Hand-over after the visit to the builder of robot cells that deburr cast aluminium wheels.

They need a floating deburring spindle with air tool change, to hang on a robot arm. Castings vary and the robot's path strays, so a rigid spindle gouges one wheel and misses the next edge. Their cells run unattended for two shifts, and the robot must change its own cutters. They would take 300 a year.

**Cutting**
- 350 W at 40,000 rpm, held steadily in a 40 °C room.
- Cutters with 6 mm shanks, up to 30 g.

**Float**
- 5° of tilt to any side and 8 mm straight back, returning to centre.
- The force at which it starts to yield is set from the robot program: 14 to 18 N sideways at the collet, in every direction, and 35 to 60 N along a level spindle.
- Knocks reach 30 N sideways at the collet.

**Size**
- The front 40 mm, without the cutter, must pass a 35 mm window between spokes.
- No longer than 260 mm with its fittings, without cutter and cable.
- No heavier than 3.5 kg, as the arm is near its limit.

**Tool change**
- A cutter must stay held if the air fails.
- The rack will be made to suit the head.

**What it connects to**
- Robot adapter: flat face, four M6 screws at 38 × 18 mm, and two 6 mm dowels 38 mm apart, midway between the screw rows.
- Dry, clean air at 0.6 MPa through 6 mm tubes, with up to 120 normal litres a minute to spare continuously.
- The cell's cabinet gives 48 V DC, 10 A steady and 20 A for short peaks. It holds the valves, pressure regulators and motor drive.

**Surroundings and service**
- Aluminium chips and dust fly all shift.
- The fitters want to change the motor without disturbing the cutter spindle's bearings.

## Design

Stations below are millimetres along the spindle from the base's front face, positive toward the cutter.

## A small torque and a soft hand

At 40,000 rpm, 350 W is 350 / 4,189 = 0.084 N m. Cutting torque is therefore no burden on the mount. The hard parts are low, repeatable yielding forces, a tool clamp that survives the speed, and motor heat. A 30 N knock exceeds the yielding force, so the head runs to its tilt stop and must then carry the load.

## The mount goes round the motor

A float mount behind the spindle is the simplest layout. The spindle with its motor is 220 mm long and the mount 69.5 mm, so in line they take about 290 mm, over the 260 allowed. I put the mount round the motor instead. The pivot lies at station 12, 147 mm behind the collet's face, where 5° gives 12.8 mm of travel.

The price is a slim motor. It must pass through the clamp sleeve's 30 mm bore, so its tube is Ø29.9. Tilted, it sweeps about Ø39.5 in the rear cover's Ø40.4 bore.

## Tilt: a firm centre

A spherical seat round the sleeve would need a radius of about 21 mm. With friction of 0.1 and 60 N of axial load it drags with 0.1 × 60 × 21 = 126 N mm. A gimbal on Ø4 pins drags with 0.1 × 60 × 2 = 12 N mm, and its pins also hold the cutting torque. The ring is phosphor bronze, the pins are hardened, and the hub is a 42CrMo4 disc, whose face must be hardened; the model doesn't call for that yet.

Six Ø12 pistons on a 51.4 mm circle press on the disc. Each rests on a shoulder with its dome just touching, so a tilt lifts only one side's pistons and the centre has no dead zone. A piston gives 24 N by spring plus 11.3 N per 0.1 MPa: 35 N at 0.1 MPa and 69 N at 0.4. The weakest direction lifts two pistons, 22.3 mm from the axis: 2 × 35.3 × 22.3 / 147 = 10.7 N at the collet, and 21.0 N at 0.4 MPa. The strongest gives 12.3 to 24.2 N.

## Backward float: balls, not a sliding sleeve

A side force of 18 N at the collet acts 178 mm in front of the axial guide's middle: 18 × 178 = 3,200 N mm. A plain slide 35 mm long would take about 91 N at each end, and with friction of 0.15 it would hold back 27 N of the 35 N wanted. A miniature ball guide with a 34.7 mm block carries the pivot seat instead.

Two Ø9 feed tubes act as its plungers, and one of them brings the air into the seat. Their 127 mm² and two 9 N springs give 18 + 12.7 = 31 N at 0.1 MPa and 69 N at 0.4.

## Springs hold the cutter, air lets it go

Clamping by air would drop the cutter when the air fails. Eighty disc springs in nested pairs pull a drawbar with 225 N. Three 3 mm balls in its head close behind the holder's knob and draw a 1:10 taper home.

Opening takes 370 N at the springs. A cylinder inside the slim nose, say Ø26 over a Ø20 hub, gives only 217 mm² × 0.6 = 130 N. The cylinder therefore sits behind the nose, in the span that the shaft needs between its bearings anyway. Ø50 over Ø20 gives 1,649 mm² × 0.6 = 990 N. The rest covers return spring, seals and a sticking taper.

The piston pushes a collar pinned to the drawbar through a slot in the shaft. At rest it stands 1 mm clear of the turning collar. Of its 3.2 mm stroke, 2.2 mm moves the drawbar, which also pushes the holder out.

## Spindle bearings at 40,000 rpm

The front pair is 15 × 24 × 5, with a mean diameter of 19.5 mm: 19.5 × 40,000 = 780,000. That calls for P4 angular contact bearings with ceramic balls. Ground spacers set their preload. A 12 × 21 × 5 pair floats behind against a wave spring, so heat can lengthen the shaft. A 30 N knock loads the front pair with 30 × 118 / 84 = 42 N and the rear pair with 12 N.

The shaft is 16MnCr5, case-hardened and ground, because balls, taper and bearing seats all need hard surfaces. Two lock nuts with M2 holes are its balancing planes.

## Getting the heat out of a 30 mm tube

The motor is a slotless two-pole type, Ø26 × 42, in its own two bearings. A dog drives the spindle. A rotor on the spindle shaft would save the dog, but changing it would mean opening the spindle's bearings.

I estimate 31 W of loss at full load, which the tube's skin can't shed. Cooling air of 100 normal litres a minute runs along sixteen 2 × 1 mm grooves in the stator and leaves by twelve Ø3 holes behind the spindle bearings. The winding should then reach about 85 °C in a 40 °C room. A thermistor stops the motor at 140 °C. Supply current is (350 + 31) / 48 = 7.9 A.

## Turned and milled at 300 a year

Nearly every piece is round and needs bores in line, so bar turning and milling suit this volume without dies or moulds. The spindle's bearing seats, its tapers and the cylinder's pilot are ground. Base, front and rear covers, housing and clamp ring are anodised 6061. Pivot seat and clamp sleeve are 7075 for their thin, loaded sections. Cylinder, nose and motor tube are 303 stainless. Cylinder and nose are one piece, so the front bearing seat and the bore that centres the cylinder back are ground in one holding.

Bearings, ball guide, disc springs, ER11 collet and nut, stator and rotor, seals, fittings and screws are bought.

## Chips, air and cable

A rolling rubber boot closes each end of the float. A trickle of motor air past the spindle bearings keeps dust out of the nose. The Ø30 dust cover comes out with the holder, and its rim is what the rack's fork takes.

Three 6 mm air lines serve float, release and cooling. One screened 6 mm cable carries phases and signals. Inside the motor the phases end in a keyed plug, so the cable can be changed.

## Building it and taking it apart

The carriage of seat, pistons, gimbal and rail is built on the bench and slides into the base from behind. Housing, front cover, sleeve and rear cover follow. Spindle and motor are built and balanced separately, screwed together, and pushed into the sleeve from the front.

To change a motor, the fitter unplugs the cable and the cooling line, frees the rear boot, takes off the release fitting and clamp ring, draws the unit out and unscrews the motor. The spindle's bearings stay in place.

## Check against the brief

- **350 W steady at 40,000 rpm, 40 °C room:** to be tested, for winding heat and grease life.
- **6 mm shanks, 30 g:** the shank is met, by the ER11 collet; running with a 30 g cutter is to be tested.
- **5° and 8 mm:** each met alone. At full tilt the sleeve's flange meets the front cover after about 6 mm. The return to centre against seal friction is to be tested.
- **14 to 18 N sideways in every direction:** met by calculation with the spindle upright, 12.3 to 21.0 N in all directions, though at one setting the force varies by 15 % with direction. Missed with it level: the floating weight, about 0.97 N m without a cutter, shifts the vertical force by 6.6 N. Downward it reaches only 14.4 N, and upward it can't go below 17.3 N. Before release, the lower, middle and upper pairs of pistons must therefore get air lines of their own, each set from 0 to 0.52 MPa, so that the robot program can offset the weight as long as it keeps the base above or below a level spindle; the buyer must still say whether the robot's paths allow that. The model doesn't have these lines yet: one float line still feeds all six pistons, through a channel that joins their bores to both feed tubes. Still to be worked out are how to divide that channel, how three lines besides the plungers' own cross the seat's 8 mm of travel without dragging on it, and where their ports go in the base and rear cover. With a 30 g cutter, 18 N downward takes (18 + 6.9) × 147 / (2 × 22.3) = 82 N a piston, or 0.51 MPa; upward, the springs alone leave 7.3 + 6.9 = 14.2 N, just over the 14 wanted, so the cylinder's 16.5 mm front wall must be lightened and the floating weight measured. Seal friction is to be tested.
- **35 to 60 N axially:** met by calculation, 31 to 69 N; friction to be tested. Until the pistons have their own lines, one air line sets both forces, so they can't be chosen apart: 14 N sideways goes with about 43 N axially.
- **30 N knock:** to be tested. It puts 30 × 21.6 = 650 N mm on the taper, which I estimate lifts at 1,900.
- **35 mm window, 40 mm deep:** met, Ø30 over 46.5 mm.
- **260 mm length:** met, 235 mm over the cooling fitting.
- **3.5 kg:** about 3 kg estimated; to be weighed.
- **Cutter held without air:** met, by springs that pull with 225 N.
- **Robot changes its own cutters:** to be tested with the rack; 990 − 370 = 620 N is left for return spring, seals and taper.
- **Adapter, air and 48 V supply:** met, with M6 at 38 × 18 mm, dowels 38 mm apart, 100 of the 120 normal litres a minute and 7.9 of the 10 A steady; peaks of 15 A, of 20 allowed.
- **Chips and dust:** boot life to be tested. The rear cover's Ø1 breather is open to fine dust and needs a filter.
- **Separate motor change:** met by the steps above, provided that the glue on the motor's M26 thread is a grade that comes loose cold; the model doesn't name one yet.
- **300 a year:** suits the chosen processes; not costed.

Weak spots that stay open:
- Without air the centring springs hold 1.07 N m against 0.97 N m of weight and about 0.05 N m from a 30 g cutter, which is a thin margin on an estimate; the lighter front wall must widen it.
- The clamp balls press on the shaft's bore with an estimated 3,500 MPa, against 4,200 in ISO 76 for static ball contacts; wear is to be tested.
- A sticking taper can put up to 990 N through the front bearings at standstill, which must be compared with their maker's static limit.
- The head has no clamp sensor. The cabinet must check standstill, release pressure and the holder's place at the rack, which the buyer hasn't agreed to yet.

design.py (build123d, millimetres) builds the pieces and their assembly, and ends with product, the parts list, where each made piece names the folder of its shop programs. Part 1 of 3:

FILE: design.py
"""Floating deburring spindle with air tool change: 350 W, 40,000 rpm, 6 mm shanks, 5 degrees of tilt, 8 mm of axial float."""

import math

from build123d import *

# Pieces on the spindle axis are built along +Z, toward the cutter. A name that ends in _Z is a station, measured from the base's front face.

# Travels
TILT, STROKE = 5, 8  # radial and axial float; at full tilt the sleeve's flange meets the front cover after 6 mm
RELEASE_STROKE, RELEASE_GAP, BALL_STROKE, HOLDER_TRAVEL = 3.2, 1, 1, 40
DRAW_STROKE = RELEASE_STROKE - RELEASE_GAP

# Fits
LOCATE, SLIDE, BOND = 0.02, 0.06, 0.02
GROUND_FIT, GROUND_SLIDE = 0.01, 0.03
TIGHT, EASY = 0.02, 0.03  # dowel holes are reamed so much under or over size
CLOCK_PLAY = 0.2  # pins that only clock a piece leave its centring to the pilot
CORD, GLAND_DEPTH, GLAND_W = 1.5, 1.25, 2  # O-rings and their grooves
FLOAT_GLAND_DEPTH = 1.3  # 13 % of squeeze, for low drag
FINE, RELIEF_W = 0.75, 1.5  # fine threads and their reliefs

# Base
AXIS_H, BASE_T = 54, 30
LOBE_R, LOBE_DROP, LOBE_BLEND, BASE_EDGE = 48, 14, 12, 0.4
TOP_DIP, TOP_R, SIDE_DIP, SIDE_R = 37, 90, 38, 200
WAIST_Y, MIDDLE_Z = -LOBE_DROP / 2, -BASE_T / 2
CHAMBER_D, LIP_T = 66.6, 5.3  # the lip in front of the chamber is the axial float's stop
MOUNT_X, MOUNT_Z, MOUNT_DEPTH, MOUNT_DOWEL_DEPTH = 38, 18, 9, 8  # robot adapter face: 4 x M6 and 2 x 6 H7
PORT_Y, PORT_Z, PORT_SPOT_D, PORT_SPOT = -16.5, -22, 10, 0.3
PORT_DEPTH, PORT_TAP_DEPTH, PASSAGE_X, PASSAGE_D = 6, 4.7, -32.5, 2
PASSAGE_SEAL, PASSAGE_SEAT_D, PASSAGE_SEAT_DEPTH = (2.5, 1), 4.6, 0.8
ELBOW_REACH, ELBOW_L, ELBOW_SWIVEL = 16, 18.5, 25
CLOCK_R, CLOCK_ANGLES, CLOCK_D, CLOCK_L = 34, (30, 150), 2.5, 6  # dowels between base and housing

# Float housing and its covers
HOUSING_D, HOUSING_L, NECK_D = 74, 14, 69
FLOAT_BORE = 58
RING_D, COVER_Z, COVER_T, COVER_SKIRT = 72, 18, 5, 1.5
COVER_SCREWS, COVER_PCD, COVER_HEAD_DEPTH, COVER_SCREW_L, M3_HEAD_DEPTH = 6, 63.5, 3, 25, 3.2
CLAMP_GAP = 0.2  # stays open at each clamp, so that it bears only on what it holds
REAR_W, REAR_TOP, REAR_BOTTOM, REAR_CORNER, REAR_T, REAR_BORE = 75, 35.5, -46, 24, 7.8, 40.4
BOSS_D, BOSS_Y, BOSS_BLEND, BOSS_T = 52, -6, 10, 16.5
REAR_SCREWS = [(side * x, y) for x, y in ((26.5, 26.5), (27, -33)) for side in (-1, 1)]
REAR_DOWELS = [(side * 33, -25) for side in (-1, 1)]
REAR_SCREW_L, REAR_TAP_DEPTH, CROSS_WAY_Z, LINK_D, PLUG_SCREW_L = 12, 8.4, -40, 4, 3
BREATHER_D, BREATHER_Y = 1, 30  # lets the room between the boots breathe, on the side away from the cutter

# Rolling boots, which keep chips out of the float
BOOT_WALL, BOOT_BEAD, BOOT_RIM_L = 0.5, 1.5, 3
FRONT_BOOT_D, FRONT_BOOT_Z, FRONT_BOOT_H, FRONT_COLLAR_D, FRONT_COLLAR_L = 55, 19, 8.3, 38, 2
REAR_BOOT_D, REAR_BOOT_Z, REAR_BOOT_H, REAR_COLLAR_D, REAR_COLLAR_L = 48, -42, 16, 28.5, 3.2

# Ball guide of the axial float, with the sizes of an MGN12C
RAIL_W, RAIL_H, RAIL_L, RAIL_PITCH, RAIL_END, RAIL_SEAT, RAIL_SCREW_L = 12, 8, 45, 25, 4, 3.5, 8
BLOCK_W, BLOCK_H, BLOCK_L, BLOCK_PITCH, BLOCK_TAP_DEPTH, GUIDE_H = 27, 10, 34.7, (20, 15), 3.5, 13
RAIL_Y, RAIL_Z, GUIDE_WALL, GUIDE_ROOM, BLOCK_SCREW_L, BLOCK_HEAD_DEPTH = -27, 8.5, 1, 0.3, 12, 5
BLOCK_Y, BLOCK_Z = RAIL_Y - GUIDE_H, -GUIDE_WALL - GUIDE_ROOM - BLOCK_L / 2
BLOCK_POCKET_H, BLOCK_POCKET_R, RAIL_POCKET_R = 15, 4, 3
RAIL_SCREW_Z = [RAIL_Z - RAIL_END - k * RAIL_PITCH for k in range(2)]
BLOCK_SCREWS = [(side * BLOCK_PITCH[0] / 2, BLOCK_Z + row * BLOCK_PITCH[1] / 2) for row in (-1, 1) for side in (-1, 1)]

# Gimbal
PIVOT_Z, GIMBAL_BORE, GIMBAL_D, GIMBAL_W, GIMBAL_GAP = 12, 42, 49, 8, 0.5
GIMBAL_PIN_D, GIMBAL_PIN_L, GIMBAL_PIN_DEPTH = 4, 6, 2.7  # the pins are pressed in until they touch the floors of their bearings, which leaves no end play
DISC_Z, DISC_T, DISC_D, DISC_BORE, DISC_END_Z, DISC_EDGE, DISC_NOTCH_W, DISC_NOTCH_R, DISC_NOTCH_CORNER = 3, 2.5, 55.4, 34, 19, 0.3, 15, 20.8, 2
DISC_HUB_D, DISC_ROOT = GIMBAL_BORE - 2 * GIMBAL_GAP, 0.8

# Pivot seat, the carriage of the axial float
SEAT_Z, SEAT_D, SEAT_BORE, SEAT_NOSE_D, NUT_ROOM_D, NUT_ROOM_Z = -23.3, 66, 37, 57.4, 40, -4
SEAT_FACE_Z = PIVOT_Z - (PIVOT_Z - DISC_Z) * math.cos(math.radians(TILT)) - (DISC_D / 2 - DISC_EDGE) * math.sin(math.radians(TILT))  # the tilt stop
SEAT_FLAT_Y = BLOCK_Y + BLOCK_H + 0.4
EAR_W, EAR_END_Z, EAR_ROOT_BORE, EAR_ROOT_Z = 10, 16.5, 45, 7.3
CHANNEL_R, CHANNEL_W, CHANNEL_DEPTH = 22.2, 2.5, 1.5
PLATE_T, PLATE_SCREW_L, PLATE_TAP_DEPTH, COUNTERSINK_D = 3, 16, 13.8, 6.72  # the screws are long enough to let the centring springs go slack
PLATE_MOUTH_D = 37.6  # the plate's bore widens toward the rear, clear of the tilted motor
PLATE_SCREW_R, PLATE_SCREW_ANGLES, PLATE_SCREW_PAIR = 28.5, (30, 90, 150), (4.3, -22.5)

# Centring pistons: each gives 24 N by its spring and 11 N for each 0.1 MPa, so 11 to 24 N at the collet from 0.1 to 0.4 MPa
PISTONS, PISTON_PCD, PISTON_BORE, PISTON_Z, PISTON_L, PISTON_NOSE_D, PISTON_DOME_R, PISTON_HOLE = 6, 51.4, 12, -6.6, 14, 4, 6, 4.6
PISTON_POCKET_D, PISTON_HEAD_L, PISTON_MOUTH_D, PISTON_MOUTH_L, LEAD_IN = 9.6, 4.5, 12.6, CHANNEL_DEPTH + 0.1, 30
PISTON_LIFT = PISTON_Z - PISTON_L - SEAT_Z
CENTRING_SPRING_D, CENTRING_SPRING_WIRE, CENTRING_SPRING_L = 9, 0.9, PISTON_Z - PISTON_HEAD_L - SEAT_Z

# Feed tubes: they bring the air into the seat and are the axial float's plungers, 127 mm2; with their springs 31 to 69 N from 0.1 to 0.4 MPa
FEED_ANGLES, FEED_D, FEED_BORE, FEED_SOCKET, FEED_PRESS, FEED_ENTRY, FEED_PLAY, FEED_FLOOR_Z = (210, 330), 9, 7, 3.5, 0.03, 1, 0.6, -8
STROKE_END_Z = SEAT_Z - PLATE_T - STROKE
FEED_Z = STROKE_END_Z - FEED_SOCKET
FLOAT_SPRING_D, FLOAT_SPRING_WIRE, FLOAT_SPRING_L = 6.4, 0.6, FEED_FLOOR_Z - FEED_Z

# Clamp sleeve and clamp ring
FLANGE_Z, FLANGE_T, RING_L = 40, 7.5, 11.5
CLAMP_SCREWS, CLAMP_PCD, CLAMP_SCREW_L = 4, 65, 14
SLEEVE_D, SLEEVE_BORE, SLEEVE_THREAD, SLEEVE_END_Z, SLEEVE_NUT_D, SLEEVE_NUT_L = 39.6, 30.2, 33, -1.5, 36.3, 4
KEY_W, KEY_L, KEY_SUNK, KEY_ROOM = 2, 10, 1.2, 1  # DIN 6885 A 2 x 2 x 10
EXHAUSTS, EXHAUST_D, EXHAUST_Z, STUB_EXHAUST_Z, EXHAUST_RING_D, EXHAUST_RING_Z = 12, 3, 29.5, 32.3, 33, (27.5, 34.5)  # the motor's air leaves behind the spindle bearings
EXHAUST_ANGLES = [360 * (k + 0.5) / EXHAUSTS for k in range(EXHAUSTS)]
SPINDLE_DOWEL_R, SPINDLE_DOWEL_D, SPINDLE_DOWEL_L = 22, 3, 8
INLET_TURN, INLET_Z, INLET_SEAT_R, INLET_HOLE, INLET_TAP_DEPTH = -12, 45.5, 28.5, 7.5, 5.5
SLOT_W, SLOT_DEPTH = 3, 1.2  # key slots in ring nuts

# Release cylinder, in one piece with the nose
SPINDLE_D, CYLINDER_D, CYLINDER_Z, NOSE_Z, NOSE_END_Z, NOSE_RELIEF = 30, 58, 50, 112.5, 149, 0.2
FACE_HOLES, FACE_PCD, FACE_DEPTH = 4, 45, 8
COLLAR_D, COLLAR_L, CYLINDER_THREAD, CYLINDER_THREAD_Z = 60, 3, 54, 56.5
RELEASE_BORE, HUB_D, HUB_BORE, HUB_Z, BACK_END_Z, BACK_SEAL_Z = 50, 20, 15.2, 54, 64, 61.3  # 1650 mm2: 990 N at 0.6 MPa
RELEASE_FACE_Z, RELEASE_SEAL_Z, HUB_SEAL_Z, RELEASE_REST = 74.5, 68.5, 56.3, 0.5
RETURN_SPRING_D, RETURN_SPRING_WIRE, RETURN_SPRING_Z, FRONT_WALL_Z = 45, 3, 72.5, 96
AIR_WAY_R, AIR_WAY_D = 19.5, 2.5
NOSE_BORE, REAR_SEAT_Z = 22, 34

# Spindle shaft and bearings (bore, outside, width)
FRONT_BEARING, REAR_BEARING, MOTOR_BEARING = (15, 24, 5), (12, 21, 5), (6, 13, 5)
SHOULDER_Z, SPACER_L, REAR_BEARING_Z, PRELOAD_L = 136, 12, 36, 1.5
SPACER_Z = SHOULDER_Z - FRONT_BEARING[2] - SPACER_L
INNER_BEARING_Z = SPACER_Z - FRONT_BEARING[2]
REAR_SHOULDER_Z = REAR_BEARING_Z + 2 * REAR_BEARING[2]
SHAFT_Z, SHAFT_END_Z, SHAFT_D, SHAFT_NOSE_D, SHAFT_AF, SHAFT_FLATS_L, SHAFT_TAIL_D, SHAFT_TAIL_L = 26, 140.2, 14, 19, 17, 2.2, 10.8, 4
THROTTLE, RING_GAP = 0.4, 0.3  # narrow gaps round the shaft and its nuts let only a trickle of air through the bearings, to keep dust out of the nose
FRONT_NUT_THREAD, FRONT_NUT_AF, REAR_NUT_AF, NUT_L, NUT_FLATS_L = 15, 19, 14, 6, 3
FRONT_NUT_D, REAR_NUT_D = NOSE_BORE - THROTTLE, REAR_BEARING[1] - THROTTLE
BALANCE_HOLES, FRONT_BALANCE_PCD, REAR_BALANCE_PCD, BALANCE_TAP_DEPTH = 6, 18.4, 17, 3.6  # the nuts are the shaft's two balancing planes, with M2 holes
BALANCE_SCREWS, BALANCE_SCREW_L, NUT_FLANGE_Z = 2, 3, NUT_L - RING_GAP
CAP_THREAD, CAP_END_Z, CAP_BORE, CAP_LIP_L = 26, 151, 22, 1.8
DUST_HUB_D, DUST_HUB_Z, DUST_SEAT_D, DUST_PRESS = 20.4, 140.5, 14, 0.03
DUST_Z, DUST_T, DUST_HOLE = 151.5, 4.5, 16.6

# Tool clamp
TAPER_Z, TAPER_D, TAPER = 137.4, 11.6, 1 / 10
GRIP_BORE, GRIP_FLOOR_Z, GRIP_GROOVE_D, GRIP_GROOVE_Z, GRIP_GROOVE_L = 10.04, 111.2, 12.1, 118.5, 3.7
STACK_BORE, STACK_D, DISC_SPRING_BORE, STACK_Z, STACK_L, STACK_PAIRS, SPRING_SEAT_T = 8.2, 8, 4.2, 36.3, 37, 40, 1
STACK_FLOOR_Z, ROD_END_Z = STACK_Z + STACK_L + SPRING_SEAT_T, STACK_Z - SPRING_SEAT_T
DRAWBAR_Z, ROD_THREAD, ROD_D, STEM_D, STEM_Z, STEM_BORE = 30.6, 3, 4.16, 6, 75, 6.2
SPRING_SEAT_D, SPRING_SEAT_BORE = STACK_BORE - LOCATE, ROD_D + LOCATE
HEAD_D, HEAD_Z, HEAD_L, POCKET_D, POCKET_Z = 10, 111.6, 9.6, 6.1, 113.6
BALLS, GRIP_BALL_D, GRIP_BALL_Z, BALL_HOLE, BALL_LIP, GRIP_ANGLE = 3, 3, 118.2, 3.1, 2.8, 35
GRIP_BALL_R = (GRIP_BORE - GRIP_BALL_D) / 2
BALL_HOLE_DEPTH = 2.05  # leaves a lip that keeps the balls in while the holder is out
BALL_ANGLES = [90 + 360 * k / BALLS for k in range(BALLS)]
THRUST_Z, THRUST_D, THRUST_L, CROSS_PIN_D, CROSS_PIN_L = RELEASE_FACE_Z + RELEASE_GAP, 20.5, 7, 3, 20
PIN_SLOT_W = CROSS_PIN_D + 0.1
PIN_SLOT_L = PIN_SLOT_W + DRAW_STROKE + 2 * 0.7  # spare at both ends: the pin never stops the drawbar
CROSS_PIN_Z, DRAW_NUT_L, DRAW_NUT_D, DRIVER_SLOT_W, DRIVER_SLOT_DEPTH = THRUST_Z + THRUST_L / 2, 5.5, 7.8, 1.5, 0.8
STUD_Z, KNOB_D, COVE_R, STUD_ROOT_Z = 114.3, 5.9, 1.55, 122.5
HOLDER_NECK_D, HOLDER_AF, HOLDER_FLANGE_D, HOLDER_FLANGE_Z, HOLDER_THREAD_Z = 13.6, 12, 15.6, 144, 145  # the nut has 2 mm to close the collet
SHANK_D, SHANK_ROOM_D, SHANK_FLOOR_Z = 6, 7.2, 138.5

# ER11 collet (ISO 15488) and its mini nut, M13 x 0.75
TIP_Z, HOLDER_THREAD, COLLET_NUT_D, COLLET_NUT_L = 159, 13, 16, 12
COLLET_D, COLLET_GAUGE_D, COLLET_NECK_D, COLLET_L, COLLET_CONE, COLLET_HEAD_L, COLLET_NECK_END = 11.5, 11, 9.5, 18, 8, 2.5, 3.8
HOLDER_END_Z = TIP_Z - COLLET_NECK_END - (COLLET_D - COLLET_GAUGE_D) / 2 / math.tan(math.radians(COLLET_CONE))
COLLET_FACE_D = COLLET_GAUGE_D - 2 * COLLET_HEAD_L * math.tan(math.radians(30))

# Motor
MOTOR_Z, MOTOR_D, MOTOR_THREAD, MOTOR_NOSE_L, MOTOR_AF = 22, 29.9, 26, 8.5, 27
MOTOR_PILOT_D, MOTOR_PILOT_L = 26.5, 1.5
MOTOR_THREAD_Z = MOTOR_Z + MOTOR_PILOT_L + RELIEF_W
TUBE_Z, TUBE_END_Z, TUBE_THREAD, TUBE_THREAD_L = -46, 16, 27, 5.5
STATOR_D, STATOR_BORE, STATOR_Z, STATOR_L, WINDING_L, MAGNET_D, ROTOR_CORE_D = 26, 14.5, -29.5, 35, 3.5, 13.5, 7.5
STATOR_GROOVES, STATOR_GROOVE_W, STATOR_GROOVE_DEPTH, TUBE_LIP_D, BALANCE_RING_L = 16, 2, 1, 25, 3.5
WINDING_D, WINDING_ROOM_D = 22, 23.6  # the front winding head lies in the front shield, and the air passes round it
FRONT_SHIELD_Z, MOTOR_BEARING_Z, SHIELD_LIP_D, DOG_ROOM_D, DOG_ROOM_Z, VENTS, VENT_PCD, VENT_D = 6.5, (-38.5, 10), 11, 21, 17, 10, 18, 2.5
REAR_SHIELD_Z, SHIELD_FLANGE_Z, SHIELD_FLANGE_D, SHIELD_FLANGE_T, MOTOR_PRELOAD_L = -43, -38, 26, 2, 1
SHIELD_BOSS_D, FLUTES, FLUTE_W, FLUTE_R = 21, 5, 4, 10.5  # with the leads' slot, the rear shield's flutes spread the cooling air all round the stator
FLUTE_ANGLES = [360 * (k + 1) / (FLUTES + 1) for k in range(FLUTES)]
ROTOR_Z, ROTOR_END_Z, SENSE_D, SENSE_L = -42.3, 23, 9, 3
DOG_Z, DOG_D, DOG_FACE_Z, DOG_BLADE_W, DOG_BLADE_L, DOG_SLOT_L = 15.5, 10.2, 25.5, 3, 3.2, 4
DOG_PIN_D, DOG_PIN_L, DOG_PIN_Z = 2.5, 10, 19.5
BOARD_D, BOARD_T, BOARD_SCREW_Y, LEAD_SLOT_W, LEAD_SLOT_X, LEAD_SLOT_R, HALL_R, SOCKET_X, BOARD_TAP_DEPTH = 22, 1, 8.3, 11.4, 7.4, 2, 3.4, -7, 4.8
MOTOR_END_Z, MOTOR_CAP_T, CAP_SPIGOT_D, CAP_SPIGOT_L, CAP_SCREWS, CAP_PCD, CAP_SCREW_L, CAP_TAP_DEPTH = -61, 4.5, 22.3, 1, 3, 26, 8, 5.2
SHIELD_NUT_Z, SHIELD_NUT_BORE = MOTOR_END_Z + MOTOR_CAP_T - CAP_SPIGOT_L, 23.4
CABLE_X, CABLE_D, CABLE_ANGLE, GLAND_THREAD, COOLING_AT = 5.4, 6, -45, 10, (-4.6, -6.7)
PHASE_D, SIGNAL_D, SOCKET_H, GLAND_L, THERMISTOR_AT, THERMISTOR_PITCH, THERMISTOR_SOCKET_H = 1.9, 0.6, 6.3, 11, (4.8, -6.2), 0.8, 2.3
PHASE_PLUG_W, PHASE_PLUG_T, PHASE_PLUG_PITCH, PHASE_SOCKET_L, PHASE_PLUG_L, PHASE_PLUG_ENTRY = 9, 3, 3, 8, 4.5, 5
PHASE_PLUG_X, PHASE_PLUG_Z = LEAD_SLOT_X + PHASE_PLUG_T / 2 + 0.1, REAR_SHIELD_Z - BOARD_T  # the socket lies in the rear shield's slot, flush with the board
GASKET_T, INLET_NECK, COOLING_NECK, FITTING_HEAD_L = 0.5, 13.5, 3.5, 9
PLUG_D, PLUG_AT, PLUG_HEADING = 19, (-20, 223), 133


def section(*corners, origin=0):
    """Half section of a round piece: corners are (diameter, z) or (diameter, z, chamfer); the station origin becomes z = 0."""
    points = [Vector(corner[0] / 2, corner[1] - origin) for corner in corners]
    outline = []
    for i, (point, corner) in enumerate(zip(points, corners)):
        neighbours = (points[i - 1], points[(i + 1) % len(points)])
        outline += [point + (other - point).normalized() * corner[2] for other in neighbours] if len(corner) > 2 else [point]
    with BuildSketch(Plane.XZ) as sketch:
        Polygon(*outline, align=None)
    return sketch.sketch


def band(inner, outer, start, end, edge=0, origin=0):
    """Half section of a plain ring or groove."""
    corners = [(inner, start), (outer, start), (outer, end), (inner, end)]
    return section(*[(*c, edge) if edge and c[0] else c for c in corners], origin=origin)


def seal_groove(bore, z, origin=0, depth=GLAND_DEPTH):
    """Half section of the O-ring groove on a piece that goes into that bore."""
    return band(bore - 2 * depth, bore + 1, z - GLAND_W / 2, z + GLAND_W / 2, origin=origin)


def relief(thread, pitch=FINE):
    """Diameter of the relief behind an outside thread."""
    return thread - 1.6 * pitch


def radial(angle, r, z):
    """A plane at that angle round the axis, whose normal points outward and whose x runs along the axis."""
    way = Vector(math.cos(math.radians(angle)), math.sin(math.radians(angle)), 0)
    return Plane(way * r + Vector(0, 0, z), x_dir=(0, 0, 1), z_dir=way)


def polar_points(r, angles):
    return [(r * math.cos(math.radians(a)), r * math.sin(math.radians(a))) for a in angles]


def circle_points(pcd, count, start=0):
    return polar_points(pcd / 2, [start + 360 * k / count for k in range(count)])


PISTON_POINTS, FEED_POINTS, CLOCK_POINTS = circle_points(PISTON_PCD, PISTONS), polar_points(PISTON_PCD / 2, FEED_ANGLES), polar_points(CLOCK_R, CLOCK_ANGLES)
PLATE_SCREWS = [*polar_points(PLATE_SCREW_R, PLATE_SCREW_ANGLES), *((side * PLATE_SCREW_PAIR[0], PLATE_SCREW_PAIR[1]) for side in (-1, 1))]
FRONT_BALANCE_POINTS, REAR_BALANCE_POINTS = circle_points(FRONT_BALANCE_PCD, BALANCE_HOLES), circle_points(REAR_BALANCE_PCD, BALANCE_HOLES, 30)
VENT_POINTS = circle_points(VENT_PCD, VENTS, 180 / VENTS)
LINK_AT = (FEED_POINTS[0][0], (FEED_POINTS[0][1] + PORT_Y) / 2)


def from_behind(points, z):
    """Places for holes that enter a rear face."""
    return [Location((x, y, z), (180, 0, 0)) for x, y in points]


def from_below(points, y):
    """Places for holes that enter from the mounting side; points are (x, z)."""
    return [Location((x, y, z), (90, 0, 0)) for x, z in points]


def blind_hole(d, depth, tap_drill=None):
    """Half section of a drilled hole that runs down from z = 0, with its 118 degree point; a tapped one is drilled three pitches deeper."""
    drill = tap_drill or d
    bottom = depth + 3 * (d - drill)
    step = [(d, -depth), (drill, -depth)] if tap_drill else []
    return section((0, 0), (d, 0), *step, (drill, -bottom), (0, -bottom - 0.3 * drill))


def drilling(d, depth, tap_drill=None):
    with BuildPart() as hole:
        revolve(blind_hole(d, depth, tap_drill), Axis.Z)
    return hole.part


def flats(across, z):
    """What two spanner flats take away, as a sketch at that height."""
    with BuildSketch(Plane.XY.offset(z)) as sketch:
        with Locations((0, across / 2 + 10), (0, -across / 2 - 10)):
            Rectangle(40, 20)
    return sketch.sketch


def hexagon(across, z):
    """What a spanner hexagon takes away, as a sketch at that height."""
    with BuildSketch(Plane.XY.offset(z)) as sketch:
        Circle(across)
        RegularPolygon(across / 2, 6, major_radius=False, mode=Mode.SUBTRACT)
    return sketch.sketch


def key_slots(d, z):
    """Four slots across the face of a ring nut."""
    with BuildSketch(Plane.XY.offset(z)) as sketch:
        Rectangle(d + 2, SLOT_W)
        Rectangle(SLOT_W, d + 2)
    return sketch.sketch


def base_outline():
    with BuildSketch() as sketch:
        with Locations((0, WAIST_Y)):
            SlotCenterToCenter(LOBE_DROP, 2 * LOBE_R, rotation=90)
        with Locations((0, TOP_DIP + TOP_R)):
            Circle(TOP_R, mode=Mode.SUBTRACT)
        with Locations((SIDE_DIP + SIDE_R, WAIST_Y), (-SIDE_DIP - SIDE_R, WAIST_Y)):
            Circle(SIDE_R, mode=Mode.SUBTRACT)
        with Locations((0, -AXIS_H - LOBE_R / 2)):
            Rectangle(2 * LOBE_R, LOBE_R, mode=Mode.SUBTRACT)  # flat mounting face
        fillet([v for v in sketch.vertices() if abs(v.X) > 1 and abs(v.Y - WAIST_Y) > 1], LOBE_BLEND)
    return sketch.sketch


def block_pocket(z):
    """Seat of the guide's block; the cutter runs out sideways, so that the floor is flat to its corners."""
    with BuildSketch(Plane.XY.offset(z)) as sketch:
        with Locations((0, BLOCK_Y)):
            RectangleRounded(BLOCK_W + SLIDE, BLOCK_POCKET_H, BLOCK_POCKET_R, align=(Align.CENTER, Align.MIN))
        with Locations((0, BLOCK_Y + BLOCK_POCKET_R)):
            SlotCenterToCenter(BLOCK_W + SLIDE, 2 * BLOCK_POCKET_R)
    return sketch.sketch


def block_room():
    """Room for the end of the block, which stands out behind the base."""
    with BuildSketch() as sketch:
        with Locations((0, BLOCK_Y - GUIDE_ROOM)):
            RectangleRounded(BLOCK_W + 2 * BLOCK_POCKET_R, BLOCK_POCKET_H + GUIDE_ROOM, BLOCK_POCKET_R, align=(Align.CENTER, Align.MIN))
    return sketch.sketch


def rail_pocket():
    """Room for the rail, which travels with the seat."""
    with BuildSketch() as sketch:
        with Locations((0, RAIL_Y - RAIL_H - GUIDE_ROOM)):
            RectangleRounded(RAIL_W + 2 * RAIL_POCKET_R, RAIL_H + GUIDE_ROOM + 1, RAIL_POCKET_R, align=(Align.CENTER, Align.MIN))
    return sketch.sketch


def rail_seat(z, floor):
    """What seat and plate leave free for the block and the rail."""
    with BuildSketch(Plane.XY.offset(z)) as sketch:
        with Locations((0, SEAT_FLAT_Y)):
            Rectangle(SEAT_D, 10, align=(Align.CENTER, Align.MAX))
        with Locations((0, floor)):
            Rectangle(RAIL_W + SLIDE, 10, align=(Align.CENTER, Align.MAX))
    return sketch.sketch


def rear_outline():
    with BuildSketch() as sketch:
        with Locations((0, REAR_BOTTOM)):
            RectangleRounded(REAR_W, REAR_TOP - REAR_BOTTOM, REAR_CORNER, align=(Align.CENTER, Align.MIN))
    return sketch.sketch


def rear_boss():
    """The rear cover's thick part, which holds the boot, the air ways and the rail's end."""
    with BuildSketch() as sketch:
        add(rear_outline())
        with Locations((0, BOSS_Y)):
            Rectangle(2 * REAR_W, REAR_W, align=(Align.CENTER, Align.MIN), mode=Mode.SUBTRACT)
        Circle(BOSS_D / 2)
        fillet([v for v in sketch.vertices() if abs(v.Y - BOSS_Y) < 0.01 and abs(v.X) < BOSS_D / 2], BOSS_BLEND)
    return sketch.sketch


# ---------------------------------------------------------------- float unit
def make_base():
    with BuildPart() as base:
        extrude(base_outline(), -BASE_T)
        revolve(section((0, 0), (FLOAT_BORE, 0), (FLOAT_BORE, -LIP_T), (CHAMBER_D, -LIP_T), (CHAMBER_D, -BASE_T), (0, -BASE_T)), Axis.Z, mode=Mode.SUBTRACT)
        chamfer([edge for z in (0, -1) for edge in base.edges().group_by(Axis.Z)[z]], BASE_EDGE)
        extrude(block_pocket(-GUIDE_WALL), -BASE_T, mode=Mode.SUBTRACT)
        extrude(rail_pocket(), -GUIDE_WALL, mode=Mode.SUBTRACT)
        with PolarLocations(COVER_PCD / 2, COVER_SCREWS):
            Hole(1.5, LIP_T)
        with Locations(*CLOCK_POINTS, *from_behind(REAR_DOWELS, -BASE_T)):
            add(drilling(CLOCK_D - TIGHT, CLOCK_L / 2 + 1), mode=Mode.SUBTRACT)
        with Locations(*from_behind(REAR_SCREWS, -BASE_T)):
            add(drilling(3, REAR_TAP_DEPTH, 2.5), mode=Mode.SUBTRACT)
        with Locations(Plane((-SIDE_DIP + PORT_SPOT, PORT_Y, PORT_Z), z_dir=(-1, 0, 0))):
            Cylinder(PORT_SPOT_D / 2, 2, align=(Align.CENTER, Align.CENTER, Align.MIN), mode=Mode.SUBTRACT)
            Hole(2.5, PORT_TAP_DEPTH)  # M5 for the float air elbow
            Hole(2.1, PORT_DEPTH)
        with Locations(*from_behind([(PASSAGE_X, PORT_Y)], -BASE_T)):
            Hole(PASSAGE_SEAT_D / 2, PASSAGE_SEAT_DEPTH)
            add(drilling(PASSAGE_D, BASE_T + PORT_Z), mode=Mode.SUBTRACT)
        with Locations(*from_below(BLOCK_SCREWS, -AXIS_H)):
            CounterBoreHole(1.7, 2.9, BLOCK_HEAD_DEPTH, AXIS_H + BLOCK_Y)
        with Locations(Plane((0, -AXIS_H, MIDDLE_Z), x_dir=(1, 0, 0), z_dir=(0, -1, 0))):
            with GridLocations(MOUNT_X, MOUNT_Z, 2, 2):
                add(drilling(6, MOUNT_DEPTH, 5), mode=Mode.SUBTRACT)
            with GridLocations(MOUNT_X, 0, 2, 1):
                add(drilling(6, MOUNT_DOWEL_DEPTH), mode=Mode.SUBTRACT)
    return base.part


def make_float_housing():
    with BuildPart() as housing:
        revolve(section((FLOAT_BORE, 0, 0.4), (HOUSING_D, 0, 0.3), (HOUSING_D, HOUSING_L, 0.4), (NECK_D - SLIDE, HOUSING_L), (NECK_D - SLIDE, COVER_Z, 0.4), (FLOAT_BORE, COVER_Z, 0.4)), Axis.Z)
        extrude(rail_pocket(), RAIL_Z + GUIDE_ROOM, mode=Mode.SUBTRACT)
        with PolarLocations(COVER_PCD / 2, COVER_SCREWS):
            Hole(1.7)
        with Locations(*from_behind(CLOCK_POINTS, 0)):
            add(drilling(CLOCK_D + CLOCK_PLAY, CLOCK_L / 2 + 1), mode=Mode.SUBTRACT)
    return housing.part


def make_front_cover():
    lip, floor = FRONT_BOOT_D - 2 * BOOT_BEAD, FRONT_BOOT_Z - COVER_Z
    with BuildPart() as cover:
        revolve(section((lip, 0, 0.3), (NECK_D, 0), (NECK_D, -COVER_SKIRT, 0.3), (RING_D, -COVER_SKIRT, 0.3), (RING_D, COVER_T, 0.4),
                        (FRONT_BOOT_D, COVER_T, 0.4), (FRONT_BOOT_D, floor), (lip, floor)), Axis.Z)
        with Locations((0, 0, COVER_T)), PolarLocations(COVER_PCD / 2, COVER_SCREWS):
            CounterBoreHole(1.7, 3, COVER_HEAD_DEPTH)
    return cover.part


def make_rear_cover():
    """Closes the chamber, stops the stroke and leads the float air from the base to the first feed tube."""
    floor, cross = STROKE_END_Z + BASE_T, CROSS_WAY_Z + BASE_T
    with BuildPart() as cover:
        extrude(rear_outline(), -REAR_T)
        extrude(rear_boss(), -BOSS_T)
        revolve(section((0, 0), (CHAMBER_D, 0), (CHAMBER_D, floor), (REAR_BORE, floor), (REAR_BORE, REAR_BOOT_Z + BASE_T), (REAR_BOOT_D, REAR_BOOT_Z + BASE_T),
                        (REAR_BOOT_D, -BOSS_T), (0, -BOSS_T)), Axis.Z, mode=Mode.SUBTRACT)
        chamfer([edge for z in (0, -1) for edge in cover.edges().group_by(Axis.Z)[z]], BASE_EDGE)
        extrude(block_room(), BLOCK_Z - BLOCK_L / 2 - GUIDE_ROOM + BASE_T, mode=Mode.SUBTRACT)
        extrude(rail_pocket(), RAIL_Z - RAIL_L - STROKE - GUIDE_ROOM + BASE_T, mode=Mode.SUBTRACT)
        with Locations(*FEED_POINTS):
            Hole((FEED_D - FEED_PRESS) / 2, -FEED_Z - BASE_T)
        with Locations(LINK_AT):
            Hole(LINK_D / 2, LINK_D / 4 - cross)
        with Locations((PASSAGE_X, PORT_Y)):
            add(drilling(PASSAGE_D, -cross), mode=Mode.SUBTRACT)
        with Locations(Plane((-REAR_W / 2, PORT_Y, cross), z_dir=(-1, 0, 0))):
            Hole(1.5, PLUG_SCREW_L + 0.8)
            add(drilling(2.5, REAR_W / 2 + LINK_AT[0]), mode=Mode.SUBTRACT)
        with Locations((0, BREATHER_Y)):
            Hole(BREATHER_D / 2)
        with Locations(*REAR_DOWELS):
            add(drilling(CLOCK_D + CLOCK_PLAY, CLOCK_L / 2 + 1), mode=Mode.SUBTRACT)
        with Locations(*from_behind(REAR_SCREWS, -BOSS_T)):
            CounterBoreHole(1.7, 3, BOSS_T - REAR_T + M3_HEAD_DEPTH)
    return cover.part


def make_feed_tube():
    length = SEAT_Z + FEED_ENTRY - FEED_Z
    with BuildPart() as tube:
        revolve(section((FEED_BORE, 0), (FEED_D, 0, 0.5), (FEED_D, length, 0.5), (FEED_BORE, length, 0.2)), Axis.Z)
    return tube.part


def make_pivot_seat():
    """Rides on the ball guide, carries the gimbal in its two ears and houses the centring pistons; its face is the tilt stop."""
    back, face, ear_bore = SEAT_Z - PIVOT_Z, SEAT_FACE_Z - PIVOT_Z, GIMBAL_D + 2 * GIMBAL_GAP
    with BuildPart() as seat:
        revolve(section((SEAT_BORE, SEAT_Z), (SEAT_D, SEAT_Z), (SEAT_D, -LIP_T, 0.3), (SEAT_NOSE_D, -LIP_T), (SEAT_NOSE_D, EAR_END_Z, 0.5), (ear_bore, EAR_END_Z, 0.5),
                        (ear_bore, EAR_ROOT_Z), (EAR_ROOT_BORE, EAR_ROOT_Z), (EAR_ROOT_BORE, SEAT_FACE_Z), (NUT_ROOM_D, SEAT_FACE_Z), (NUT_ROOM_D, NUT_ROOM_Z),
                        (SEAT_BORE, NUT_ROOM_Z), origin=PIVOT_Z), Axis.Z)
        with BuildSketch(Plane.XY.offset(face)):
            Circle(SEAT_D / 2)
            Rectangle(EAR_W, 2 * SEAT_D, mode=Mode.SUBTRACT)
        extrude(amount=EAR_END_Z - SEAT_FACE_Z, mode=Mode.SUBTRACT)
        extrude(rail_seat(back, RAIL_Y), RAIL_Z + GUIDE_ROOM - SEAT_Z, mode=Mode.SUBTRACT)
        with Locations(*from_behind(PISTON_POINTS, back)):
            CounterBoreHole(PISTON_HOLE / 2, PISTON_BORE / 2, PISTON_Z - SEAT_Z, SEAT_FACE_Z - SEAT_Z)
            Hole(PISTON_MOUTH_D / 2, PISTON_MOUTH_L)  # the seals pass the air channel untouched
        with Locations(*from_behind(PISTON_POINTS, back + PISTON_MOUTH_L)):
            CounterSinkHole(PISTON_HOLE / 2, PISTON_MOUTH_D / 2, PISTON_L - PISTON_MOUTH_L, 2 * LEAD_IN)
        with Locations(*from_behind(FEED_POINTS, back)):
            CounterBoreHole(FEED_BORE / 2, (FEED_D + FEED_PLAY) / 2, FEED_ENTRY + STROKE + 0.5, FEED_FLOOR_Z - SEAT_Z)
        with BuildSketch(Plane.XY.offset(back)):  # the air channel links all eight bores, and ends beside the rail
            Circle(CHANNEL_R + CHANNEL_W / 2)
            Circle(CHANNEL_R - CHANNEL_W / 2, mode=Mode.SUBTRACT)
            Rectangle(CHANNEL_R, SEAT_D, align=(Align.CENTER, Align.MAX), mode=Mode.SUBTRACT)
        extrude(amount=CHANNEL_DEPTH, mode=Mode.SUBTRACT)
        with Locations(*from_behind(PLATE_SCREWS, back)):
            add(drilling(3, PLATE_TAP_DEPTH, 2.5), mode=Mode.SUBTRACT)
        with Locations(*from_below([(0, z - PIVOT_Z) for z in RAIL_SCREW_Z], RAIL_Y)):
            Hole(1.5, 10)
        with Locations(radial(90, 0, 0)):
            Hole((GIMBAL_PIN_D - TIGHT) / 2)
    return seat.part


def make_seat_plate():
    """Closes the seat's bores and channel, seats the centring springs and holds the feed tubes' seals."""
    with BuildPart() as plate:
        revolve(section((PLATE_MOUTH_D, -PLATE_T, 0.2), (SEAT_D, -PLATE_T, 0.3), (SEAT_D, 0), (SEAT_BORE, 0)), Axis.Z)
        extrude(rail_seat(0, RAIL_Y + GUIDE_ROOM), -PLATE_T, mode=Mode.SUBTRACT)
        with Locations(*FEED_POINTS):
            CounterBoreHole((FEED_D + FEED_PLAY / 2) / 2, FEED_D / 2 + FLOAT_GLAND_DEPTH, GLAND_W)
        with Locations(*from_behind(PLATE_SCREWS, -PLATE_T)):
            CounterSinkHole(1.7, COUNTERSINK_D / 2, counter_sink_angle=90)
    return plate.part


def make_float_piston():
    """Rests on its shoulder with its dome just touching the disc: a tilt lifts the pistons of one side only, so the centre is firm."""
    skirt, tip = PISTON_BORE - SLIDE, DISC_Z - PISTON_Z
    with BuildPart() as piston:
        revolve(section((0, -PISTON_HEAD_L), (PISTON_POCKET_D, -PISTON_HEAD_L), (PISTON_POCKET_D, -PISTON_L), (skirt, -PISTON_L, 0.3), (skirt, 0, 0.6), (0, 0)), Axis.Z)
        revolve(seal_groove(PISTON_BORE, -PISTON_HEAD_L / 2, depth=FLOAT_GLAND_DEPTH), Axis.Z, mode=Mode.SUBTRACT)
        with BuildSketch(Plane.XZ):
            Rectangle(PISTON_NOSE_D / 2, tip, align=Align.MIN)
            with Locations((0, tip - PISTON_DOME_R)):
                Circle(PISTON_DOME_R, mode=Mode.INTERSECT)
        revolve(axis=Axis.Z)
    return piston.part


def make_gimbal_ring():
    """Turns on the seat's two pins, and carries the disc on two of its own; the pins also take the cutting torque."""
    with BuildPart() as ring:
        revolve(band(GIMBAL_BORE, GIMBAL_D, -GIMBAL_W / 2, GIMBAL_W / 2, 0.3), Axis.Z)
        with Locations(radial(0, 0, 0)):
            Hole((GIMBAL_PIN_D - TIGHT) / 2)
        with Locations(*[radial(angle, GIMBAL_D / 2, 0) for angle in (90, 270)]):
            Hole((GIMBAL_PIN_D + EASY) / 2, GIMBAL_PIN_DEPTH)
    return ring.part


def make_centring_disc():
    """The gimbal's hub; the six pistons bear on the rear face of its flange, which is notched for the seat's ears."""
    with BuildPart() as disc:
        revolve(section((DISC_BORE, DISC_Z, DISC_EDGE), (DISC_D, DISC_Z, DISC_EDGE), (DISC_D, DISC_Z + DISC_T, DISC_EDGE), (DISC_HUB_D, DISC_Z + DISC_T),
                        (DISC_HUB_D, DISC_END_Z, DISC_EDGE), (DISC_BORE, DISC_END_Z, DISC_EDGE), origin=PIVOT_Z), Axis.Z)
        fillet(disc.edges().filter_by(GeomType.CIRCLE).filter_by(lambda edge: abs(edge.radius - DISC_HUB_D / 2) < 0.01).sort_by(Axis.Z)[0], DISC_ROOT)
        with BuildSketch(Plane.XY.offset(DISC_Z - PIVOT_Z)), PolarLocations(DISC_NOTCH_R, 2):
            RectangleRounded(DISC_NOTCH_W, DISC_NOTCH_W, DISC_NOTCH_CORNER, align=(Align.MIN, Align.CENTER))
        extrude(amount=DISC_T + DISC_ROOT, mode=Mode.SUBTRACT)
        with Locations(*[radial(angle, DISC_HUB_D / 2, 0) for angle in (90, 270)]):
            Hole((GIMBAL_PIN_D + EASY) / 2, GIMBAL_PIN_DEPTH)
        with Locations((DISC_BORE / 2, 0, 0)):
            Box(2 * KEY_ROOM, KEY_W, DISC_D, mode=Mode.SUBTRACT)
    return disc.part


def make_clamp_sleeve():
    journal, step, back = DISC_BORE - SLIDE, FRONT_BOOT_Z + FRONT_COLLAR_L, FLANGE_Z - FLANGE_T
    with BuildPart() as sleeve:
        # the 30 H7 bore takes the spindle's rear stub; behind it the bore clears the motor
        revolve(section((SLEEVE_BORE, SLEEVE_END_Z, 0.3), (SLEEVE_THREAD, SLEEVE_END_Z, 0.6), (SLEEVE_THREAD, DISC_Z), (relief(SLEEVE_THREAD), DISC_Z),
                        (relief(SLEEVE_THREAD), DISC_Z + RELIEF_W), (journal, DISC_Z + RELIEF_W, 0.4), (journal, DISC_END_Z), (FRONT_COLLAR_D, DISC_END_Z), (FRONT_COLLAR_D, step),
                        (SLEEVE_D, step, 0.3), (SLEEVE_D, back), (RING_D, back, 0.4), (RING_D, FLANGE_Z, 0.2), (SPINDLE_D, FLANGE_Z, 0.6), (SPINDLE_D, MOTOR_Z),
                        (SLEEVE_BORE, MOTOR_Z - 0.5), origin=FLANGE_Z), Axis.Z)
        revolve(band(SPINDLE_D - 1, EXHAUST_RING_D, *EXHAUST_RING_Z, origin=FLANGE_Z), Axis.Z, mode=Mode.SUBTRACT)
        with Locations(*[radial(angle, SLEEVE_D / 2, EXHAUST_Z - FLANGE_Z) for angle in EXHAUST_ANGLES]):
            Hole(EXHAUST_D / 2, 5)
        with PolarLocations(CLAMP_PCD / 2, CLAMP_SCREWS):
            Hole(1.5)
        with Locations((0, -SPINDLE_DOWEL_R)):
            add(drilling(SPINDLE_DOWEL_D - TIGHT, SPINDLE_DOWEL_L / 2 + 1), mode=Mode.SUBTRACT)
        with BuildSketch(radial(90, DISC_BORE / 2 - KEY_SUNK, PIVOT_Z - FLANGE_Z)):
            SlotOverall(KEY_L, KEY_W)
        extrude(amount=KEY_W, mode=Mode.SUBTRACT)
    return sleeve.part


def make_sleeve_nut():
    with BuildPart() as nut:
        revolve(band(SLEEVE_THREAD, SLEEVE_NUT_D, 0, SLEEVE_NUT_L, 0.3), Axis.Z)
        extrude(key_slots(SLEEVE_NUT_D, 0), SLOT_DEPTH, mode=Mode.SUBTRACT)
    return nut.part


def make_clamp_ring():
    with BuildPart() as ring:
        revolve(section((COLLAR_D + 0.1, CLAMP_GAP), (RING_D, CLAMP_GAP, 0.2), (RING_D, RING_L, 0.2), (CYLINDER_D + 0.1, RING_L), (CYLINDER_D + 0.1, COLLAR_L, 0.3),
                        (COLLAR_D + 0.1, COLLAR_L)), Axis.Z)
        with Locations((0, 0, RING_L)), PolarLocations(CLAMP_PCD / 2, CLAMP_SCREWS, -INLET_TURN):
            CounterBoreHole(1.7, 2.9, M3_HEAD_DEPTH)
        with Locations(radial(180, CLAMP_PCD / 2, INLET_Z - FLANGE_Z)):
            Cylinder(INLET_HOLE / 2, 10, mode=Mode.SUBTRACT)
    return ring.part


def make_coil_spring(outer, wire, length):
    with BuildPart() as spring:
        revolve(band(outer - 2 * wire, outer, 0, length), Axis.Z)
    return spring.part


def make_centring_spring():
    return make_coil_spring(CENTRING_SPRING_D, CENTRING_SPRING_WIRE, CENTRING_SPRING_L)


def make_float_spring():
    return make_coil_spring(FLOAT_SPRING_D, FLOAT_SPRING_WIRE, FLOAT_SPRING_L)

# ---------------------------------------------------------------- quick-change spindle
def make_cylinder_back():
    """Rear wall of the release cylinder: air inlet, rear bearing seat, the motor's thread and its exhaust."""
    stub, land = SPINDLE_D - LOCATE, RELEASE_BORE - GROUND_FIT
    thread_end, floor = MOTOR_Z + MOTOR_NOSE_L, REAR_SHOULDER_Z + PRELOAD_L
    with BuildPart() as back:
        revolve(section((MOTOR_PILOT_D, MOTOR_Z, 0.3), (stub, MOTOR_Z, 0.5), (stub, FLANGE_Z), (COLLAR_D, FLANGE_Z, 0.3), (COLLAR_D, FLANGE_Z + COLLAR_L),
                        (CYLINDER_D, FLANGE_Z + COLLAR_L), (CYLINDER_D, CYLINDER_Z, 0.2), (relief(CYLINDER_THREAD, 1), CYLINDER_Z), (relief(CYLINDER_THREAD, 1), CYLINDER_Z + 2),
                        (CYLINDER_THREAD, CYLINDER_Z + 2), (CYLINDER_THREAD, CYLINDER_THREAD_Z, 0.8), (land, CYLINDER_THREAD_Z), (land, BACK_END_Z, 0.5),
                        (HUB_D, BACK_END_Z, 0.6), (HUB_D, HUB_Z - 1), (SHAFT_D + THROTTLE, HUB_Z - 1), (SHAFT_D + THROTTLE, floor), (REAR_BEARING[1], floor),
                        (REAR_BEARING[1], REAR_SEAT_Z, 0.5), (MOTOR_THREAD + 0.3, REAR_SEAT_Z), (MOTOR_THREAD + 0.3, thread_end), (MOTOR_THREAD, thread_end),
                        (MOTOR_THREAD, MOTOR_THREAD_Z), (MOTOR_PILOT_D, MOTOR_THREAD_Z - 0.5), origin=FLANGE_Z), Axis.Z)
        with Locations(*[radial(angle, SPINDLE_D / 2, STUB_EXHAUST_Z - FLANGE_Z) for angle in EXHAUST_ANGLES]):
            Hole(EXHAUST_D / 2, 3)
        revolve(seal_groove(RELEASE_BORE, BACK_SEAL_Z, FLANGE_Z), Axis.Z, mode=Mode.SUBTRACT)
        with Locations(radial(180, INLET_SEAT_R, INLET_Z - FLANGE_Z)):
            Cylinder(INLET_HOLE / 2, 3, align=(Align.CENTER, Align.CENTER, Align.MIN), mode=Mode.SUBTRACT)
            add(drilling(5, INLET_TAP_DEPTH, 4.2), mode=Mode.SUBTRACT)
            add(drilling(4.2, INLET_SEAT_R - AIR_WAY_R + 1.5), mode=Mode.SUBTRACT)
        with Locations((-AIR_WAY_R, 0, BACK_END_Z - FLANGE_Z)):
            Hole(AIR_WAY_D / 2, BACK_END_Z - INLET_Z)
        with PolarLocations(SPINDLE_DOWEL_R, 1, 270 - INLET_TURN), Locations(Rot(180, 0, 0)):
            add(drilling(SPINDLE_DOWEL_D + CLOCK_PLAY, SPINDLE_DOWEL_L / 2 + 1), mode=Mode.SUBTRACT)
    return back.part


def make_cylinder():
    """The front bearings' seat and the bore that centres the cylinder back are ground in one holding, which puts both bearing pairs in line."""
    stop, room, run_out, root = RETURN_SPRING_Z + RELEASE_STROKE, RETURN_SPRING_D + 1, SHOULDER_Z - 0.2, SPINDLE_D - 2 * NOSE_RELIEF
    with BuildPart() as cylinder:
        revolve(section((CYLINDER_THREAD, CYLINDER_Z, 0.3), (CYLINDER_D, CYLINDER_Z, 0.2), (CYLINDER_D, NOSE_Z, 1), (root, NOSE_Z), (root, NOSE_Z + RELIEF_W), (SPINDLE_D, NOSE_Z + RELIEF_W),
                        (SPINDLE_D, NOSE_END_Z, 0.4), (CAP_THREAD, NOSE_END_Z, 0.3), (CAP_THREAD, run_out + RELIEF_W), (CAP_THREAD + 0.3, run_out + RELIEF_W), (CAP_THREAD + 0.3, run_out),
                        (FRONT_BEARING[1], run_out, 0.3), (FRONT_BEARING[1], INNER_BEARING_Z), (NOSE_BORE, INNER_BEARING_Z), (NOSE_BORE, FRONT_WALL_Z, 0.3), (room, FRONT_WALL_Z),
                        (room, stop), (RELEASE_BORE, stop), (RELEASE_BORE, CYLINDER_THREAD_Z + 2, 0.8), (CYLINDER_THREAD + 0.3, CYLINDER_THREAD_Z + 2),
                        (CYLINDER_THREAD + 0.3, CYLINDER_THREAD_Z), (CYLINDER_THREAD, CYLINDER_THREAD_Z), origin=NOSE_Z), Axis.Z)
        with PolarLocations(FACE_PCD / 2, FACE_HOLES):
            add(drilling(4, FACE_DEPTH, 3.3), mode=Mode.SUBTRACT)  # M4 mounting holes
    return cylinder.part


def make_release_piston():
    head, hub, rear = RELEASE_BORE - 0.1, HUB_D - SLIDE, BACK_END_Z + RELEASE_REST
    pilot = RETURN_SPRING_D - 2 * RETURN_SPRING_WIRE - 0.6
    with BuildPart() as piston:
        revolve(section((HUB_BORE, HUB_Z, 0.3), (hub, HUB_Z, 0.5), (hub, BACK_END_Z), (HUB_D + 6, BACK_END_Z), (HUB_D + 6, rear), (head, rear, 0.4), (head, RETURN_SPRING_Z, 0.5),
                        (pilot, RETURN_SPRING_Z), (pilot, RELEASE_FACE_Z, 0.5), (HUB_BORE, RELEASE_FACE_Z, 0.3), origin=RELEASE_FACE_Z), Axis.Z)
        revolve(seal_groove(RELEASE_BORE, RELEASE_SEAL_Z, RELEASE_FACE_Z), Axis.Z, mode=Mode.SUBTRACT)
        revolve(seal_groove(HUB_D, HUB_SEAL_Z, RELEASE_FACE_Z), Axis.Z, mode=Mode.SUBTRACT)
    return piston.part


def make_return_spring():
    return make_coil_spring(RETURN_SPRING_D, RETURN_SPRING_WIRE, FRONT_WALL_Z - RETURN_SPRING_Z)


def make_bearing_cap():
    """Clamps the front bearings; its lip runs close round the shaft's nose, and its mouth leads the holder in."""
    length, lip = CAP_END_Z - SHOULDER_Z, SHAFT_NOSE_D + 2 * RING_GAP
    with BuildPart() as cap:
        revolve(section((CAP_BORE, 0), (CAP_THREAD, 0, 0.7), (CAP_THREAD, length, 0.3), (CAP_BORE, length, 0.8), (CAP_BORE, CAP_LIP_L), (lip, CAP_LIP_L), (lip, RING_GAP),
                        (CAP_BORE, RING_GAP)), Axis.Z)
        extrude(key_slots(CAP_THREAD, length), -SLOT_DEPTH, mode=Mode.SUBTRACT)
    return cap.part


def make_dust_cover():
    """Pressed on the holder from behind, against its flange, so that it can't fly off; a rack's fork takes the holder by this rim."""
    front = DUST_Z + DUST_T
    with BuildPart() as cover:
        revolve(section((DUST_SEAT_D, DUST_HUB_Z, 0.2), (DUST_HUB_D, DUST_HUB_Z, 1), (DUST_HUB_D, DUST_Z), (SPINDLE_D, DUST_Z, 0.3), (SPINDLE_D, front, 0.3), (DUST_HOLE, front, 0.2),
                        (DUST_HOLE, HOLDER_FLANGE_Z), (DUST_SEAT_D, HOLDER_FLANGE_Z, 0.3), origin=DUST_Z), Axis.Z)
    return cover.part


def make_spacer(inner, outer):
    with BuildPart() as spacer:
        revolve(band(inner, outer, 0, SPACER_L, 0.2), Axis.Z)
    return spacer.part


def make_inner_spacer():
    return make_spacer(FRONT_BEARING[0] + LOCATE, 17.4)


def make_outer_spacer():
    return make_spacer(21.6, FRONT_BEARING[1] - 0.04)


def taper_d(z):
    return TAPER_D - (TAPER_Z - z) * TAPER


def make_spindle_shaft():
    rear, front, mouth = REAR_BEARING[0], FRONT_BEARING[0], HOLDER_NECK_D + 2 * RING_GAP
    groove_end, ramp = GRIP_GROOVE_Z + GRIP_GROOVE_L, (GRIP_GROOVE_D - GRIP_BORE) / 2
    rear_run_out, front_run_out = REAR_BEARING_Z - 1, INNER_BEARING_Z - 1
    with BuildPart() as shaft:
        revolve(section((STACK_BORE, SHAFT_Z, 0.3), (SHAFT_TAIL_D, SHAFT_Z, 0.3), (SHAFT_TAIL_D, SHAFT_Z + SHAFT_TAIL_L), (rear, SHAFT_Z + SHAFT_TAIL_L + 0.6), (rear, rear_run_out),
                        (relief(rear), rear_run_out), (relief(rear), rear_run_out + RELIEF_W), (rear, rear_run_out + RELIEF_W, 0.3), (rear, REAR_SHOULDER_Z), (SHAFT_D, REAR_SHOULDER_Z),
                        (SHAFT_D, front_run_out - NUT_L - 0.5), (FRONT_NUT_THREAD, front_run_out - NUT_L), (FRONT_NUT_THREAD, front_run_out), (relief(FRONT_NUT_THREAD), front_run_out),
                        (relief(FRONT_NUT_THREAD), front_run_out + RELIEF_W), (front, front_run_out + RELIEF_W, 0.4), (front, SHOULDER_Z), (SHAFT_NOSE_D, SHOULDER_Z, 0.3),
                        (SHAFT_NOSE_D, SHAFT_END_Z, 0.4), (mouth, SHAFT_END_Z, 0.5), (mouth, TAPER_Z, 0.2), (TAPER_D, TAPER_Z),
                        (taper_d(groove_end), groove_end), (GRIP_GROOVE_D, groove_end), (GRIP_GROOVE_D, GRIP_GROOVE_Z + ramp), (GRIP_BORE, GRIP_GROOVE_Z), (GRIP_BORE, GRIP_FLOOR_Z),
                        (STEM_BORE, GRIP_FLOOR_Z), (STEM_BORE, STACK_FLOOR_Z), (STACK_BORE, STACK_FLOOR_Z), origin=SHAFT_Z), Axis.Z)
        with BuildSketch(radial(90, 0, CROSS_PIN_Z + DRAW_STROKE / 2 - SHAFT_Z)):
            SlotOverall(PIN_SLOT_L, PIN_SLOT_W)
        extrude(amount=SHAFT_D, both=True, mode=Mode.SUBTRACT)
        with BuildSketch(radial(90, 0, 0)):
            RectangleRounded(2 * DOG_SLOT_L, DOG_BLADE_W + 0.1, 1.25)  # slot for the drive dog
        extrude(amount=SHAFT_D, both=True, mode=Mode.SUBTRACT)
        extrude(hexagon(SHAFT_AF, SHAFT_END_Z - SHAFT_Z), -SHAFT_FLATS_L, mode=Mode.SUBTRACT)  # a socket holds the shaft here while the nuts are tightened
    return shaft.part


def lock_nut(thread, outside, across):
    """A hexagon for a socket, a flange, and a boss that bears on the inner ring only."""
    boss = thread + 2.6
    with BuildPart() as nut:
        revolve(section((thread, 0, 0.3), (outside, 0, 0.3), (outside, NUT_FLANGE_Z, 0.2), (boss, NUT_FLANGE_Z), (boss, NUT_L), (thread, NUT_L, 0.3)), Axis.Z)
        extrude(hexagon(across, 0), NUT_FLATS_L, mode=Mode.SUBTRACT)
    return nut.part


def make_front_nut():
    with BuildPart() as nut:
        add(lock_nut(FRONT_NUT_THREAD, FRONT_NUT_D, FRONT_NUT_AF))
        with Locations(*from_behind(FRONT_BALANCE_POINTS, 0)):
            add(drilling(2, BALANCE_TAP_DEPTH, 1.6), mode=Mode.SUBTRACT)
    return nut.part


def make_rear_nut():
    with BuildPart() as nut:
        add(lock_nut(REAR_BEARING[0], REAR_NUT_D, REAR_NUT_AF))
        with Locations(*REAR_BALANCE_POINTS):
            Hole(1)
    return nut.part


def make_drawbar():
    """Its head is a cage for three balls, which close behind the holder's knob; on release the pocket's floor pushes the holder out of its taper. The hard, ground rod centres the disc springs."""
    end, neck = HEAD_Z + HEAD_L, relief(ROD_THREAD, 0.5)
    with BuildPart() as bar:
        revolve(section((0, DRAWBAR_Z), (ROD_THREAD, DRAWBAR_Z, 0.4), (ROD_THREAD, ROD_END_Z - RELIEF_W), (neck, ROD_END_Z - RELIEF_W), (neck, ROD_END_Z), (ROD_D, ROD_END_Z, 0.2), (ROD_D, STEM_Z),
                        (STEM_D, STEM_Z, 0.4), (STEM_D, HEAD_Z), (HEAD_D, HEAD_Z, 0.4), (HEAD_D, end, 0.3), (POCKET_D, end, 0.5), (POCKET_D, POCKET_Z), (0, POCKET_Z),
                        origin=GRIP_BALL_Z), Axis.Z)
        with Locations(*[radial(angle, HEAD_D / 2, 0) for angle in BALL_ANGLES]):
            add(drilling(BALL_HOLE, BALL_HOLE_DEPTH), mode=Mode.SUBTRACT)
            Hole(BALL_LIP / 2, HEAD_D / 2 - 1)
        with Locations(radial(90, 0, CROSS_PIN_Z - GRIP_BALL_Z)):
            Hole(PIN_SLOT_W / 2)
    return bar.part


def make_drawbar_nut():
    """Lies just inside the shaft's mouth and is tightened to the rod's shoulder, while the cross pin holds the drawbar."""
    with BuildPart() as nut:
        revolve(section((ROD_THREAD, -DRAW_NUT_L), (DRAW_NUT_D, -DRAW_NUT_L, 0.3), (DRAW_NUT_D, 0, 0.2), (ROD_THREAD, 0)), Axis.Z)
        with Locations((0, 0, -DRAW_NUT_L)):
            Box(DRAW_NUT_D + 1, DRIVER_SLOT_W, 2 * DRIVER_SLOT_DEPTH, mode=Mode.SUBTRACT)  # screwdriver slot
    return nut.part


def make_spring_seat():
    """Hard, flat end face for the disc springs, as DIN 2093 asks; the two seats also centre the drawbar's rod in the shaft."""
    with BuildPart() as seat:
        revolve(section((SPRING_SEAT_BORE, 0), (SPRING_SEAT_D, 0), (SPRING_SEAT_D, SPRING_SEAT_T, 0.1), (SPRING_SEAT_BORE, SPRING_SEAT_T, 0.2)), Axis.Z)
    return seat.part
